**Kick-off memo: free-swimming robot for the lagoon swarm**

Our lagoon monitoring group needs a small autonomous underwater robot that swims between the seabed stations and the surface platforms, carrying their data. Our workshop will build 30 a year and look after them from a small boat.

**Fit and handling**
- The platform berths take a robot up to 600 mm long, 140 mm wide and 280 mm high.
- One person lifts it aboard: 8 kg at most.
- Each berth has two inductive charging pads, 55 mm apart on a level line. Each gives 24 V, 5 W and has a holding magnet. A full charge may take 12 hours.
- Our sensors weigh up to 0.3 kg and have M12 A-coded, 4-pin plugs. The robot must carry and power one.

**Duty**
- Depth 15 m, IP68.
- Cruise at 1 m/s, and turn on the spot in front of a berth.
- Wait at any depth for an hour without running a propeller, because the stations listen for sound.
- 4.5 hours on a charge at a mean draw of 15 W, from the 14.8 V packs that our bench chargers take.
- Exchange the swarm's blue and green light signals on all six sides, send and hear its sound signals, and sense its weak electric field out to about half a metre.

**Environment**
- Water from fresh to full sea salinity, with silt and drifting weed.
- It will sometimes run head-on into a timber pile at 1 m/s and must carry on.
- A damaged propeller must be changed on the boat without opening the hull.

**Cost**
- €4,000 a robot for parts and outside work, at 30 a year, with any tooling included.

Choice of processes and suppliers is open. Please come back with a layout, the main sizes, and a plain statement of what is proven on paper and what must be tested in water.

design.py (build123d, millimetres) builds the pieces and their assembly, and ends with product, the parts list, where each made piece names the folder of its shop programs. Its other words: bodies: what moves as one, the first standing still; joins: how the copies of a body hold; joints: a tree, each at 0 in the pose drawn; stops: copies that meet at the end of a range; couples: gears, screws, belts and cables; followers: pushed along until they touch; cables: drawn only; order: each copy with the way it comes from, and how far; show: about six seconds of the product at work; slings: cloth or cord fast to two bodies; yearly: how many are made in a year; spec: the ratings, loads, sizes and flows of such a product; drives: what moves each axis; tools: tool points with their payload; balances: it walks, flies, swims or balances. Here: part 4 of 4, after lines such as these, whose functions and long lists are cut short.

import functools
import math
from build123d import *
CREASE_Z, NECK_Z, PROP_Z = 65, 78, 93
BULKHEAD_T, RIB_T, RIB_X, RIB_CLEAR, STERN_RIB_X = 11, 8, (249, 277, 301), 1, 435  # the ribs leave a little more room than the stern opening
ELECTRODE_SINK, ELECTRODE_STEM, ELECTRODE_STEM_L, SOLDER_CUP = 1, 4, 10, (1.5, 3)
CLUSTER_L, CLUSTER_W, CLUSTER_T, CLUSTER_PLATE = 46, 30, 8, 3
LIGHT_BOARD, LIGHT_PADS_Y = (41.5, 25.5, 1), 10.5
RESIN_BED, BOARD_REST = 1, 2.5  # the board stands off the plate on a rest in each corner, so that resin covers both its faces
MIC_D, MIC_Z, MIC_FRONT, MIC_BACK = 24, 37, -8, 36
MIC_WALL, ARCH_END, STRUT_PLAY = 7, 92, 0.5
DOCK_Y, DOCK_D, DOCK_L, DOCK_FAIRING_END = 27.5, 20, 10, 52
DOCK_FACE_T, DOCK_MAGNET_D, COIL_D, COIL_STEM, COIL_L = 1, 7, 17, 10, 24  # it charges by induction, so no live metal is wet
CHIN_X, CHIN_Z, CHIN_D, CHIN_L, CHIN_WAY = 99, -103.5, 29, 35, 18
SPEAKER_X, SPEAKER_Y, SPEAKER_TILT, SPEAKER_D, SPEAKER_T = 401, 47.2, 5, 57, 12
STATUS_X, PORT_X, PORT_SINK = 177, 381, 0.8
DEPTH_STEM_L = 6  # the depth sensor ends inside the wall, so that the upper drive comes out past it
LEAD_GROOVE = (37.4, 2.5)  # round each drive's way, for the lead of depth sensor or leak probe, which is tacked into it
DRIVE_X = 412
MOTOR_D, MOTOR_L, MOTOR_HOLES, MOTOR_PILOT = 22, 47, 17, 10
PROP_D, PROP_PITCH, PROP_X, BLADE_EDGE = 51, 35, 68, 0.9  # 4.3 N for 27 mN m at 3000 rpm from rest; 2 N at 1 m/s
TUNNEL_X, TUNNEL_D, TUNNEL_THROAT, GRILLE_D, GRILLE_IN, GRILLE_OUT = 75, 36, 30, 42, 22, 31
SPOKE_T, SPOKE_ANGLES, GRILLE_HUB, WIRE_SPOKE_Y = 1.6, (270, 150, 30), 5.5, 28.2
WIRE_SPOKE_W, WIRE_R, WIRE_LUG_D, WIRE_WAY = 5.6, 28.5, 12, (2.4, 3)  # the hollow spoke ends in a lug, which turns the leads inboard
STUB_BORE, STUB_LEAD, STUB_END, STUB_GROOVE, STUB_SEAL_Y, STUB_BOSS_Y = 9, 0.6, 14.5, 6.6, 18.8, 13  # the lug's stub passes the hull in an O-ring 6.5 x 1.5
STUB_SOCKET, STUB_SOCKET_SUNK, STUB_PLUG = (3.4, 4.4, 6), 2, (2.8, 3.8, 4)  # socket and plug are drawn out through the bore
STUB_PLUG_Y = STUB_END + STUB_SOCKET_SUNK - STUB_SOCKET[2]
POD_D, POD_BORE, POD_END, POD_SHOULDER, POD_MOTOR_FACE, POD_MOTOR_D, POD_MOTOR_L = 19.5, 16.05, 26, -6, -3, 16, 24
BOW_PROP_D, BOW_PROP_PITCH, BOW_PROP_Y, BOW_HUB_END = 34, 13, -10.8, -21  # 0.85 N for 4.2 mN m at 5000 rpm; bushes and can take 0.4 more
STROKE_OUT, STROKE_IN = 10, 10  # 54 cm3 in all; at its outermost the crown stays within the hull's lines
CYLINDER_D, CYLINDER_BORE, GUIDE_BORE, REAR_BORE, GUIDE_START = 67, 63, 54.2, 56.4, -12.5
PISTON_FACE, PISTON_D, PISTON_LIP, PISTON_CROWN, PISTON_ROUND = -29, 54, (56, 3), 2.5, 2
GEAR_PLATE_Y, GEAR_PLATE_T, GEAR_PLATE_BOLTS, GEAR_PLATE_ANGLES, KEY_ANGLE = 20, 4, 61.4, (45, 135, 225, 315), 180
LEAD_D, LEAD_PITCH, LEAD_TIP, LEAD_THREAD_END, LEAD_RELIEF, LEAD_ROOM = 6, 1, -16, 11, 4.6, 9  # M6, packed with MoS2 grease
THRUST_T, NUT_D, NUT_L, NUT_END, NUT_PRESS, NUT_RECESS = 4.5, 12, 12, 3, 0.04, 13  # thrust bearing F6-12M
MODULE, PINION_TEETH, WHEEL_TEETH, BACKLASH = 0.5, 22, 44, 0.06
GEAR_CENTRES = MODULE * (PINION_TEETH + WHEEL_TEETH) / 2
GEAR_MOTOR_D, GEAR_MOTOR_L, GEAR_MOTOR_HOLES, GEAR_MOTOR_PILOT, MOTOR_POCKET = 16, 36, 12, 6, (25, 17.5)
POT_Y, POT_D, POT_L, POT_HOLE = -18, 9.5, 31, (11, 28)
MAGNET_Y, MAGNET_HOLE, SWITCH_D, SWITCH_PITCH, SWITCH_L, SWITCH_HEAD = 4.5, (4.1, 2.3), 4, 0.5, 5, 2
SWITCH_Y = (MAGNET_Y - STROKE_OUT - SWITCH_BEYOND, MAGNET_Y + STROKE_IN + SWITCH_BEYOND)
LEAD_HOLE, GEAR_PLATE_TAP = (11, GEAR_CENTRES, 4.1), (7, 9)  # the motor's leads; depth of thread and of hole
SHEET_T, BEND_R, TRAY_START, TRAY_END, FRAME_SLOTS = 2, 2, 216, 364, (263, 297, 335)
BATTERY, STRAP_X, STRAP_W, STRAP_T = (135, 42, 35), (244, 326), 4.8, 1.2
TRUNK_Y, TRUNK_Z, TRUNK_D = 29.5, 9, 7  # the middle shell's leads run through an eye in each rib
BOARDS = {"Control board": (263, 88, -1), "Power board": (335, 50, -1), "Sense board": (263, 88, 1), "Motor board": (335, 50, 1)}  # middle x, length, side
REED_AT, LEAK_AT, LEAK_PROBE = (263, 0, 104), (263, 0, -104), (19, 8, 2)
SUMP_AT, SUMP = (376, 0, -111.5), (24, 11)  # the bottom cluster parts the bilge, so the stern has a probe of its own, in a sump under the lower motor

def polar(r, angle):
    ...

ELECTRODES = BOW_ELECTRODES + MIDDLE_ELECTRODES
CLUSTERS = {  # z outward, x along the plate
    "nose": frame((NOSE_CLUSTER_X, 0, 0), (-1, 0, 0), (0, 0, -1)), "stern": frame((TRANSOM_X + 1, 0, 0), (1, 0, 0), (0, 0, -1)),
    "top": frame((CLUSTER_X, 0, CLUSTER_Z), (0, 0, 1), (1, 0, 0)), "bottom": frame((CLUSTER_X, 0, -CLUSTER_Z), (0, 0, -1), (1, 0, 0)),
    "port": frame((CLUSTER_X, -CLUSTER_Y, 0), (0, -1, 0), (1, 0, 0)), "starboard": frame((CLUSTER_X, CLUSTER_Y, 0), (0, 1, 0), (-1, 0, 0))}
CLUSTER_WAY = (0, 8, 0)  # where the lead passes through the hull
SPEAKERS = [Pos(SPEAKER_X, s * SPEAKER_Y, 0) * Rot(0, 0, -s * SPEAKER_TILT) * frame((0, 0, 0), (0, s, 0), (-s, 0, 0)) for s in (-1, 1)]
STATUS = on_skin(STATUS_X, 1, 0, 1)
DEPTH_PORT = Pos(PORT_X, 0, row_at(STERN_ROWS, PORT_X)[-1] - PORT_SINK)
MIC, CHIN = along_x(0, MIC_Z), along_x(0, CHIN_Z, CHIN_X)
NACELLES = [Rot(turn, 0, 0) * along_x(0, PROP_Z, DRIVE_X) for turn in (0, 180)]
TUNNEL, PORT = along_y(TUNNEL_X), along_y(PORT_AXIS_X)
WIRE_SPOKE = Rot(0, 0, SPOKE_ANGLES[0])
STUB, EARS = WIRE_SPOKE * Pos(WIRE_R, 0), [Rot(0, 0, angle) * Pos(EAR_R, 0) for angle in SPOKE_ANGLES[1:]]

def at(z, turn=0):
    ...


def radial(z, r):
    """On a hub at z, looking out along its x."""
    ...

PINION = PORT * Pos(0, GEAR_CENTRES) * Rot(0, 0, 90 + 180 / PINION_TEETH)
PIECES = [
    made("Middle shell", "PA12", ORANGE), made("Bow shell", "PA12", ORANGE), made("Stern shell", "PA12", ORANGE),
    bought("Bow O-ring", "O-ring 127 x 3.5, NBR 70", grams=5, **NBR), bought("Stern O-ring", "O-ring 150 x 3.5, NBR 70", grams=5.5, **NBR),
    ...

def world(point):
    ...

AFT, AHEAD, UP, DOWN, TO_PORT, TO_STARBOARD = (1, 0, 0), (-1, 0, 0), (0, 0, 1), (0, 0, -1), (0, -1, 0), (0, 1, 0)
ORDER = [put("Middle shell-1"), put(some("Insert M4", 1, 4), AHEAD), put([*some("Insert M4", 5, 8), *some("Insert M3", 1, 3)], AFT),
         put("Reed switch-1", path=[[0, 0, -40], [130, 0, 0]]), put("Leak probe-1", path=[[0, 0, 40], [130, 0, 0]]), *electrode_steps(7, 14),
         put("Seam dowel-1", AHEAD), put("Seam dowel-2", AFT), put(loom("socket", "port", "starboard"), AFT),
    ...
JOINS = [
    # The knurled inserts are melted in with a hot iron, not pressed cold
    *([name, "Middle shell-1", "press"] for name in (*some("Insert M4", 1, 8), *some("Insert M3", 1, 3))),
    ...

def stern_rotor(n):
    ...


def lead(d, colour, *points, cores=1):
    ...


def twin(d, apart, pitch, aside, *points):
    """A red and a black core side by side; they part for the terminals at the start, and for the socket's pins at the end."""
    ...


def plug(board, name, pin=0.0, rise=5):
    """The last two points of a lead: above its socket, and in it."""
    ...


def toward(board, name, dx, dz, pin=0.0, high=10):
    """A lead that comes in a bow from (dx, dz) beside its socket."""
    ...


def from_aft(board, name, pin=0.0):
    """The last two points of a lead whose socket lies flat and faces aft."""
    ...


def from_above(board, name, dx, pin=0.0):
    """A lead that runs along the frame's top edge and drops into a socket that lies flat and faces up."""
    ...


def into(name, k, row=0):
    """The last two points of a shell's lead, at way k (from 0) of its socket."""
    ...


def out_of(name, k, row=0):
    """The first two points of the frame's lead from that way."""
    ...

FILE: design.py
def from_cluster(name):
    return [CLUSTERS[name] * Pos(0, LIGHT_PADS_Y, -CLUSTER_PLATE - RESIN_BED - LIGHT_BOARD[2]), *(CLUSTERS[name] * Pos(CLUSTER_WAY) * at(z) for z in (-CLUSTER_T, -CLUSTER_T - 7))]


def from_electrode(k):
    return [ELECTRODES[k] * at(z) for z in (1 - ELECTRODE_STEM_L, -ELECTRODE_STEM_L - 2)]


def round_the_piston(y):
    """From the bow's bilge, up between the trim well and the cylinder."""
    return [(131, y, -45), (121.4, y, -25.3), (109, y, 0), (116, y, 29), (140, y, 45)]


def trunk(side, x, shift=0.0):
    """Aft from x along a flank of the middle shell, through the eyes in its ribs."""
    return [(eye + d, side * TRUNK_Y, TRUNK_Z + shift) for eye in RIB_X if eye > x for d in (-RIB_T / 2 - 1, RIB_T / 2 + 1)]


def round_the_drive(up):
    """Along the groove on a stern drive's port side, and on past its plate's heel."""
    arc = [polar(LEAD_GROOVE[0] / 2 - 1, angle) for angle in range(112, 200, 20)]
    return [*((PORT_X, y, up * (PROP_Z + z)) for y, z in arc), (PORT_X + 2, -18.5, up * 68)]


def bow_electrode_lead(k):
    place, way_in = ELECTRODES[k].position, into("bow starboard", k // 2, 2 * (k % 2) - 1)
    y = 2.5 + k
    run = [(148, y, 70), (146, y, 53)] if place.Z > 0 else [(143, y / 2, -70), *round_the_piston(y)]
    return lead(0.9, "yellow", *from_electrode(k), *run, *way_in)


def middle_electrode_lead(k):
    place = ELECTRODES[k].position
    side, up, fore = math.copysign(1, place.Y), math.copysign(1, place.Z), place.X < RIB_X[0]
    x = place.X + (0 if fore else 12)
    wall = [(x, side * 21, up * 73), (x, side * 32, up * 50), (x + 2, side * 31, up * 22)]
    return lead(0.9, "yellow", *from_electrode(k), *wall, *[(x + 4, side * 30, 2)] * (up < 0), *trunk(side, x, up * 1.5), *into("starboard" if side > 0 else "port", 4 - side * up * (3 + fore)))


def behind(start, end):
    """Round the frame's aft end from one side to the other, or back to the same, and up to its top edge."""
    return [(377, start * 20, 24), *[(379, end * 4, 34)] * (start != end), (372, end * 15, 56), (360, end * 12, 78)]


def across(d, colour, start, end, slot, cores):
    """A ribbon from a board to one on the other side, through a slot of the frame."""
    a, b = plug(*start, rise=3), plug(*end, rise=3)[::-1]
    (xa, _, za), (xb, _, zb) = a[0].position, b[1].position
    return lead(d, colour, *a[::-1], ((2 * xa + slot) / 3, -16, za - 4), (slot, -11, 7), (slot, 11, 7), ((2 * xb + slot) / 3, 16, zb - 4), *b[::-1], cores=cores)


CONTROL, POWER, SENSE, MOTORS = BOARDS

# Rails: the battery (14.8 V, 5 Ah) feeds the power board through a 5 A fuse; the reed switch there cuts the main transistor, and so all drives.
#   Motor rail, 14.8 V, 4 A, read by a shunt: four DRV8871 bridges on the motor board, a twin lead each; upper and lower motor (1 A, limited to 2.4), bow motor (0.35, to 0.8),
#   piston motor (0.3, to 0.5). A fouled propeller's coupling slips below that limit; the current then falls, and the processor stops the motor.
#   Logic rail, 5 V, 2 A: control board, and from it sense board and, by a fuse of 0.5 A, the chin socket.
#   Lights, 80 mA a cluster: each takes it from the logic rail by 2.2 ohm and a resettable fuse of 0.125 A, so a shorted cluster drops out alone and the rail holds.
#     Its five cores are a common 5 V, a return for each colour of lamp and one for each receiver.
#   3.3 V: processor, inertial unit, depth sensor, potentiometer, limit switches, the barometer that watches the hull's vacuum, and the two leak probes.
#   Dock: 24 V, 10 W from the two nose coils to the power board's charger, which gives 0.55 A up to 16.6 V, watches the pack's thermistor and ends the charge by itself.
#   Electrodes, microphone and loudspeakers end on the sense board.
BOW_LEADS = [
    *(bow_electrode_lead(k) for k in range(6)),
    lead(2, "grey", *from_cluster("nose"), (39, -8, 11), (54, -9, 28), (80, -10, 40), (140, -15, 47), *into("bow port", 2), cores=5),
    lead(1.8, "black", CHIN * at(12), CHIN * at(12.5), (CHIN_X + CHIN_WAY, 0, CHIN_Z + 6), (CHIN_X + CHIN_WAY, 0, -82), (128, -8, -66), *round_the_piston(-14), *into("bow port", 3), cores=4),
    lead(1.2, "blue", *(PORT * Pos(0, POT_Y, GEAR_PLATE_Y + GEAR_PLATE_T + y) for y in (1.5, 2)), (150, 28.5, 23), (148, 26.5, 38), (145, 14, 43), (147, -5, 45), *into("bow port", 4), cores=3),
    *(lead(1.1, "blue", *(PORT * radial(y, CYLINDER_D / 2 + SWITCH_HEAD + r) for r in (0, 0.5)), (187.5, y, 7), (181, y / 2 - 2, 20), (171, y / 4 - 4, 31), (159, 2 * k - 18.5, 35.5), (151, 2 * k - 18.5, 41),
           *into("bow port", k), cores=3) for y, k in zip(SWITCH_Y, (6, 8))),
    lead(1.6, "black", MIC * at(MIC_FRONT + MIC_WALL + 10), MIC * at(MIC_BACK + 6), (80, 3, 43), (140, 8, 49), *into("bow starboard", 3, 1), cores=2),
    lead(1.2, "green", STATUS * at(-5), STATUS * at(-11), (168, 4, 76), (149, 10, 58), *into("bow starboard", 4, 1), cores=2),
    *(lead(1.6, "black", (COIL_L, s * DOCK_Y, 0), (COIL_L + 1, s * DOCK_Y, 0), (COIL_L + 5, s * (DOCK_Y - 5), 0), (COIL_L + 6, s * 16, 0), (40, s * 12 - 2, 15), (56, s * 5, 31),
           (80, s + 2, 37), (140, s + 9, 44), *into("bow starboard", 3.5 + s / 2, -1), cores=2) for s in (-1, 1)),
    *twin(0.9, 7, 1.25, AFT, TUNNEL * at(POD_MOTOR_FACE + POD_MOTOR_L), TUNNEL * at(WIRE_SPOKE_Y - 4),
          *(TUNNEL * WIRE_SPOKE * Pos(r, 0, WIRE_SPOKE_Y) for r in (4, 7, WIRE_R - 5, WIRE_R - 1.7)), *(TUNNEL * STUB * at(y) for y in (WIRE_SPOKE_Y - 1.7, GRILLE_IN, STUB_END + 4, STUB_END + STUB_SOCKET_SUNK))),
    *twin(0.9, 1.25, 2, TO_STARBOARD, *(TUNNEL * STUB * at(STUB_PLUG_Y - STUB_PLUG[2] - y) for y in (0, 2)), (TUNNEL_X + 6, -1, 30), (100, 7, 35), (140, 13, 46), *into("bow starboard", 5)),
    *twin(0.9, 4, 2, TO_STARBOARD, *(PORT * Pos(GEAR_MOTOR_D / 2 + x, GEAR_CENTRES, GEAR_PLATE_Y - GEAR_MOTOR_L + 4) for x in (0, 1.5)),
          *(PORT * Pos(*LEAD_HOLE[:2], y) for y in (GEAR_PLATE_Y - GEAR_MOTOR_L + 9, GEAR_PLATE_Y - 3, GEAR_PLATE_Y + GEAR_PLATE_T + 1)), (164, 28.5, -10), (168, 28, 4), (159, 28, 22), (153, 27, 37), (150, 21, 45),
          *into("bow starboard", 6.5))]
MIDDLE_LEADS = [
    *(middle_electrode_lead(k) for k in range(6, 14)),
    lead(2, "grey", *from_cluster("top"), (317, 11, 93), (329, 20, 84), (330, 28, 62), (331, 29.5, 30), *into("starboard", 5), cores=5),
    lead(2, "grey", *from_cluster("port"), (318, -28.5, 12), *into("port", 3), cores=5),
    lead(1.2, "white", Pos(REED_AT) * Pos(0, -2.5, -2), Pos(REED_AT) * Pos(0, -4, -2), (263, -16, 92), (263, -26, 70), (263, -32, 40), (265, -31, 17), *trunk(-1, 263), *into("port", 4), cores=2),
    lead(2, "grey", *from_cluster("bottom"), (317, -12, -95), (329, -18, -88), (330, -25, -70), (330, -32.5, -48), (330, -30.5, -22), (331, -29, 2), *into("port", 5), cores=5),
    lead(2, "grey", *from_cluster("starboard"), (318, 28.5, 12), *into("starboard", 3), cores=5),
    lead(1.2, "white", Pos(LEAK_AT) * Pos(0, 4, 1), Pos(LEAK_AT) * Pos(0, 5, 1.5), (263, 17, -91), (263, 25, -72), (263, 33, -45), (265, 31, 0), *trunk(1, 263), *into("starboard", 4), cores=2)]
STERN_LEADS = [
    lead(2, "grey", *from_cluster("stern"), (468, 4, 10), (432, 0, 40), *into("stern", 4), cores=5),
    lead(1.2, "white", *(Pos(SUMP_AT) * Pos(PORT_X - SUMP_AT[0], -LEAK_PROBE[1] / 2 - y, 1.2 + y / 4) for y in (0, 0.5)), *round_the_drive(-1), (386, -15, -54), (393, -12, -32), (413, -11, -14),
         (423, -12, 20), (422, -11, 42), *into("stern", 9), cores=2),
    lead(1.2, "white", DEPTH_PORT * Pos(0, -1, -DEPTH_STEM_L), DEPTH_PORT * Pos(0, -2, -DEPTH_STEM_L - 0.8), *round_the_drive(1), (394, -15, 60), (414, -8, 57), (419, -8, 51), *into("stern", 8), cores=4),
    *(lead(1.4, "white", *(place * Pos(0, 14, z) for z in (-SPEAKER_T, -SPEAKER_T - 6)), (408, s * 20, 20), (419, s * 8, 38), *into("stern", 6.5 - s / 2), cores=2) for place, s in zip(SPEAKERS, (-1, 1))),
    *(core for v, k, run in ((1, 0.5, [(392, 13, 66), (414, 9, 59), (420, 7, 52)]), (-1, 2.5, [(384, 13, -58), (393, 12, -32), (413, 11, -14), (419, 8, 20), (420, 4, 41)]))
      for core in twin(1.4, 4, 2, TO_STARBOARD, *((DRIVE_X - MOTOR_L + 3, MOTOR_D / 2 + y, v * PROP_Z) for y in (0, 2)), (372, 14, v * 84), *run, *into("stern", k)))]
FRAME_LEADS = [
    lead(2, "grey", *out_of("bow port", 2), (193, -12.5, 49), (213, -10, 60), *from_above(CONTROL, "nose lights", -12), cores=5),
    lead(1.8, "black", *out_of("bow port", 3), (196, -12, 45), (214, -14, 30), *toward(CONTROL, "chin", -9, 2), cores=4),
    *(lead(1.2, "blue", *out_of("bow port", k), (200, -9, 44), (212, -13, z), *toward(CONTROL, name, -7, 0), cores=3) for k, z, name in ((4, 30, "piston place"), (6, 36, "outer limit"), (8, 44, "inner limit"))),
    lead(2.4, "yellow", *out_of("bow starboard", 1), (200, 6, 52), (213, 9, 62), *from_above(SENSE, "bow electrodes", -12), cores=6),
    lead(1.6, "black", *out_of("bow starboard", 3, 1), (212, 12, 48), *toward(SENSE, "microphone", -8, 0), cores=2),
    lead(1.2, "green", *out_of("bow starboard", 4, 1), (200, 1, 51), (212, -11, 53), *toward(CONTROL, "status", -7, 0), cores=2),
    *twin(1.2, 2, 4, UP, *out_of("bow starboard", 3.5, -1), (200, 0, 42), (213, -14, 39), (228, -19.5, 31), (290, -19.5, 24), *toward(POWER, "dock", -9, 0)),
    *(core for k, z, name in ((5, 46, "bow motor"), (6.5, 33, "piston motor"))
      for core in twin(0.9, 2, 2.5, UP, *out_of("bow starboard", k), (196, 12, 46), (214, 13, z / 2 + 21), (232, 18, z - 4), (290, 19, z), *toward(MOTORS, name, -8, 0, high=12))),
    *(lead(2, "yellow", *out_of(name, 4, 1), *behind(s, 1), *from_above(SENSE, "middle electrodes", 14, -2.5 * s), cores=4) for name, s in (("port", -1), ("starboard", 1))),
    *(lead(2, "grey", *out_of(name, k), *behind(s, -1), *from_above(CONTROL, f"{light} lights", 12), cores=5) for name, s, k, light in (("starboard", 1, 5, "top"), ("port", -1, 3, "port"), ("starboard", 1, 3, "starboard"))),
    lead(1.2, "white", *out_of("port", 4, -1), *behind(-1, -1), *from_above(POWER, "reed", 12), cores=2),
    lead(2, "grey", *out_of("port", 5), (376, -21, 22), (368, -18, 50), (325, -20, 52), *toward(CONTROL, "bottom lights", 8, -3), cores=5),
    lead(1.2, "white", *out_of("starboard", 4, -1), *behind(1, -1)[:2], (366, -19, 37), (280, -19.5, 22), *toward(CONTROL, "leaks", 8, 3, -1.25), cores=2),
    lead(1.2, "white", *out_of("stern", 9), (374, -14, 42), (366, -20.5, 35), (280, -21, 20), *toward(CONTROL, "leaks", 8, 1, 1.25), cores=2),
    lead(2, "grey", *out_of("stern", 4), *behind(-1, -1)[1:], *from_above(CONTROL, "stern lights", 12), cores=5),
    lead(1.2, "white", *out_of("stern", 8), (366, -18, 48), *toward(CONTROL, "depth", 8, 0), cores=4),
    *(lead(1.4, "white", *out_of("stern", 6.5 - s / 2), (372, 10, 45), (360, 20, 46 - s * 2), *toward(SENSE, name, 9, 0), cores=2) for s, name in ((-1, "port speaker"), (1, "starboard speaker"))),
    *(core for k, z, name in ((0.5, 54, "upper motor"), (2.5, 38, "lower motor")) for core in twin(1.4, 2, 2.5, UP, *out_of("stern", k), (372, 14, z), *toward(MOTORS, name, 7, 0, high=12))),
    *(lead(2, colour, (333 + s * 2, -BATTERY[1] / 2, -16), (333 + s * 2, -BATTERY[1] / 2 - 0.5, -16), (336 + s * 2, -27, -13), (352, -24, s * 1.2 - 12), (367, -23.5, s * 1.2 - 11), (377, -19 + s * 1.2, 2),
           (378, -14 + s * 1.2, 19), *from_aft(POWER, "battery", -s * 2.5)) for s, colour in ((-1, "red"), (1, "black"))),
    lead(1, "white", (340, -BATTERY[1] / 2, -22), (340, -BATTERY[1] / 2 - 0.5, -22), (345, -24, -19), (367, -23.5, -16), (381, -16, 2), (380, -13, 38), *from_aft(POWER, "thermistor"), cores=2),
    lead(1, "white", *plug(POWER, "charging")[::-1], *toward(CONTROL, "charging", 7, 3), cores=2),
    *twin(1.7, 4, 4, UP, *from_aft(POWER, "motor rail")[::-1], (376, -8, 58), (378, 0, 55), (375, 8, 50), *from_aft(MOTORS, "motor rail")),
    *twin(1.2, 2, 2, UP, *plug(POWER, "logic rail")[::-1], *(toward(POWER, "logic rail", -4, -3)[:1]), *toward(CONTROL, "logic supply", 4, 3)),
    across(1, "grey", (CONTROL, "sense signals"), (SENSE, "sense signals"), FRAME_SLOTS[0], 12),
    lead(1, "grey", *plug(CONTROL, "motor signals", rise=3)[::-1], (291, -16, 11), (FRAME_SLOTS[1], -10, 7), (FRAME_SLOTS[1], 8, 7), (305, 16, 8), (322, 17, 11), *toward(MOTORS, "motor signals", -4, -1, high=8), cores=11)]

PISTON_RANGE = (-STROKE_OUT, STROKE_IN)
product = {
    "name": "Autonomous underwater swarm robot",
    "yearly": 30,
    "pieces": {name: entry for piece in PIECES for name, entry in piece.items()},
    "bodies": {  # a rotor's dry and wet halves are joined only by their magnets, and slip if the propeller is fouled
        "hull": ["Middle shell-1"], "upper rotor": stern_rotor(1), "lower rotor": stern_rotor(2),
        "bow rotor": ["Bow motor shaft-1", "Bow inner magnet rotor-1", "Bow outer magnet rotor-1", "Bow propeller-1", "Bow hub bush-1", "Bow bush-1"],
        "piston": ["Piston-1", "Lead nut-1", "Piston magnet-1"], "plunger": ["Potentiometer plunger-1"],
        "lead screw": ["Lead screw-1", "Gear wheel-1", "Set screw-5", "Thrust bearing shaft ring-1"],
        "pinion": ["Piston gear motor shaft-1", "Pinion bearing inner ring-1", "Pinion-1", "Pinion set screw-1"]},
    "joins": JOINS,
    "joints": [
        {"name": "upper propeller", "type": "hinge", "on": "hull", "moves": "upper rotor", "at": world(NACELLES[0] * at(PROP_X)), "axis": AFT},
        {"name": "lower propeller", "type": "hinge", "on": "hull", "moves": "lower rotor", "at": world(NACELLES[1] * at(PROP_X)), "axis": AFT},
        {"name": "bow thruster", "type": "hinge", "on": "hull", "moves": "bow rotor", "at": world(TUNNEL * at(BOW_PROP_Y)), "axis": TO_STARBOARD},
        {"name": "piston", "type": "slide", "on": "hull", "moves": "piston", "at": world(PORT * at(NUT_END)), "axis": TO_STARBOARD, "range": PISTON_RANGE},
        {"name": "plunger", "type": "slide", "on": "hull", "moves": "plunger", "at": world(PORT * Pos(0, POT_Y)), "axis": TO_STARBOARD, "range": PISTON_RANGE},
        {"name": "lead screw", "type": "hinge", "on": "hull", "moves": "lead screw", "at": world(PORT * at(GEAR_PLATE_Y)), "axis": TO_STARBOARD},
        {"name": "pinion", "type": "hinge", "on": "hull", "moves": "pinion", "at": world(PINION * at(GEAR_PLATE_Y)), "axis": TO_STARBOARD}],
    "couples": [  # the power runs the other way: pinion, gear wheel, lead screw, piston
        {"follows": "lead screw", "drive": "piston", "ratio": -360 / LEAD_PITCH, "between": ["Lead screw-1", "Lead nut-1"]},
        {"follows": "pinion", "drive": "lead screw", "ratio": -WHEEL_TEETH / PINION_TEETH, "between": ["Pinion-1", "Gear wheel-1"]}],
    "followers": [{"joint": "plunger", "between": ["Potentiometer plunger-1", "Piston-1"], "toward": -1}],
    "stops": [{"joint": "piston", "at": -STROKE_OUT, "between": ["Piston-1", "Cylinder-1"]}, {"joint": "piston", "at": STROKE_IN, "between": ["Piston-1", "Gear plate-1"]}],
    "slings": [["Rolling diaphragm-1", "hull", "piston"]],  # moulded rubber that rolls, never taut; its rim is clamped and its crown bonded to the piston
    "drives": [
        {"joint": "upper propeller", "by": ["Stern motor-1", "Stern motor shaft-1"], "rated": 0.03, "peak": 0.06, "speed": 18000},
        {"joint": "lower propeller", "by": ["Stern motor-2", "Stern motor shaft-2"], "rated": 0.03, "peak": 0.06, "speed": 18000},
        {"joint": "bow thruster", "by": ["Bow motor-1", "Bow motor shaft-1"], "rated": 0.005, "peak": 0.009, "speed": 30000},
        {"joint": "piston", "by": ["Piston gear motor-1", "Piston gear motor shaft-1"], "rated": 520, "peak": 800, "speed": 0.53}],
    "tools": [{"on": "Chin plug-1", "at": world(CHIN * at(-60)), "payload_kg": 0.3}],
    "balances": True,
    "cables": [*BOW_LEADS, *MIDDLE_LEADS, *STERN_LEADS, *FRAME_LEADS],
    "order": ORDER,
    "show": [
        {"move": {"upper propeller": -1080, "lower propeller": 1080}, "seconds": 1.5, "steady": True},
        {"move": {"bow thruster": 1440, "upper propeller": -1440, "lower propeller": 1440}, "seconds": 1.2, "steady": True},
        {"move": {"piston": STROKE_IN, "upper propeller": -1800, "lower propeller": 1800}, "seconds": 1},
        {"light": True, "seconds": 0.6},
        {"move": {"piston": -STROKE_OUT, "bow thruster": 0, "upper propeller": -2880, "lower propeller": 2880}, "seconds": 2}],
    "spec": {"grams": 6945, "size": [524, 121, 251], "depth_m": 15, "ip": 68, "volts": 14.8, "watts": 15, "run_hours": 4.5, "use": "underwater, salt water",
             "loads": [{"on": "Piston-1", "newtons": 450, "way": TO_STARBOARD, "at": world(PORT * at(PISTON_FACE))}]},  # the water on the diaphragm at 15 m, with the hull pumped down
}
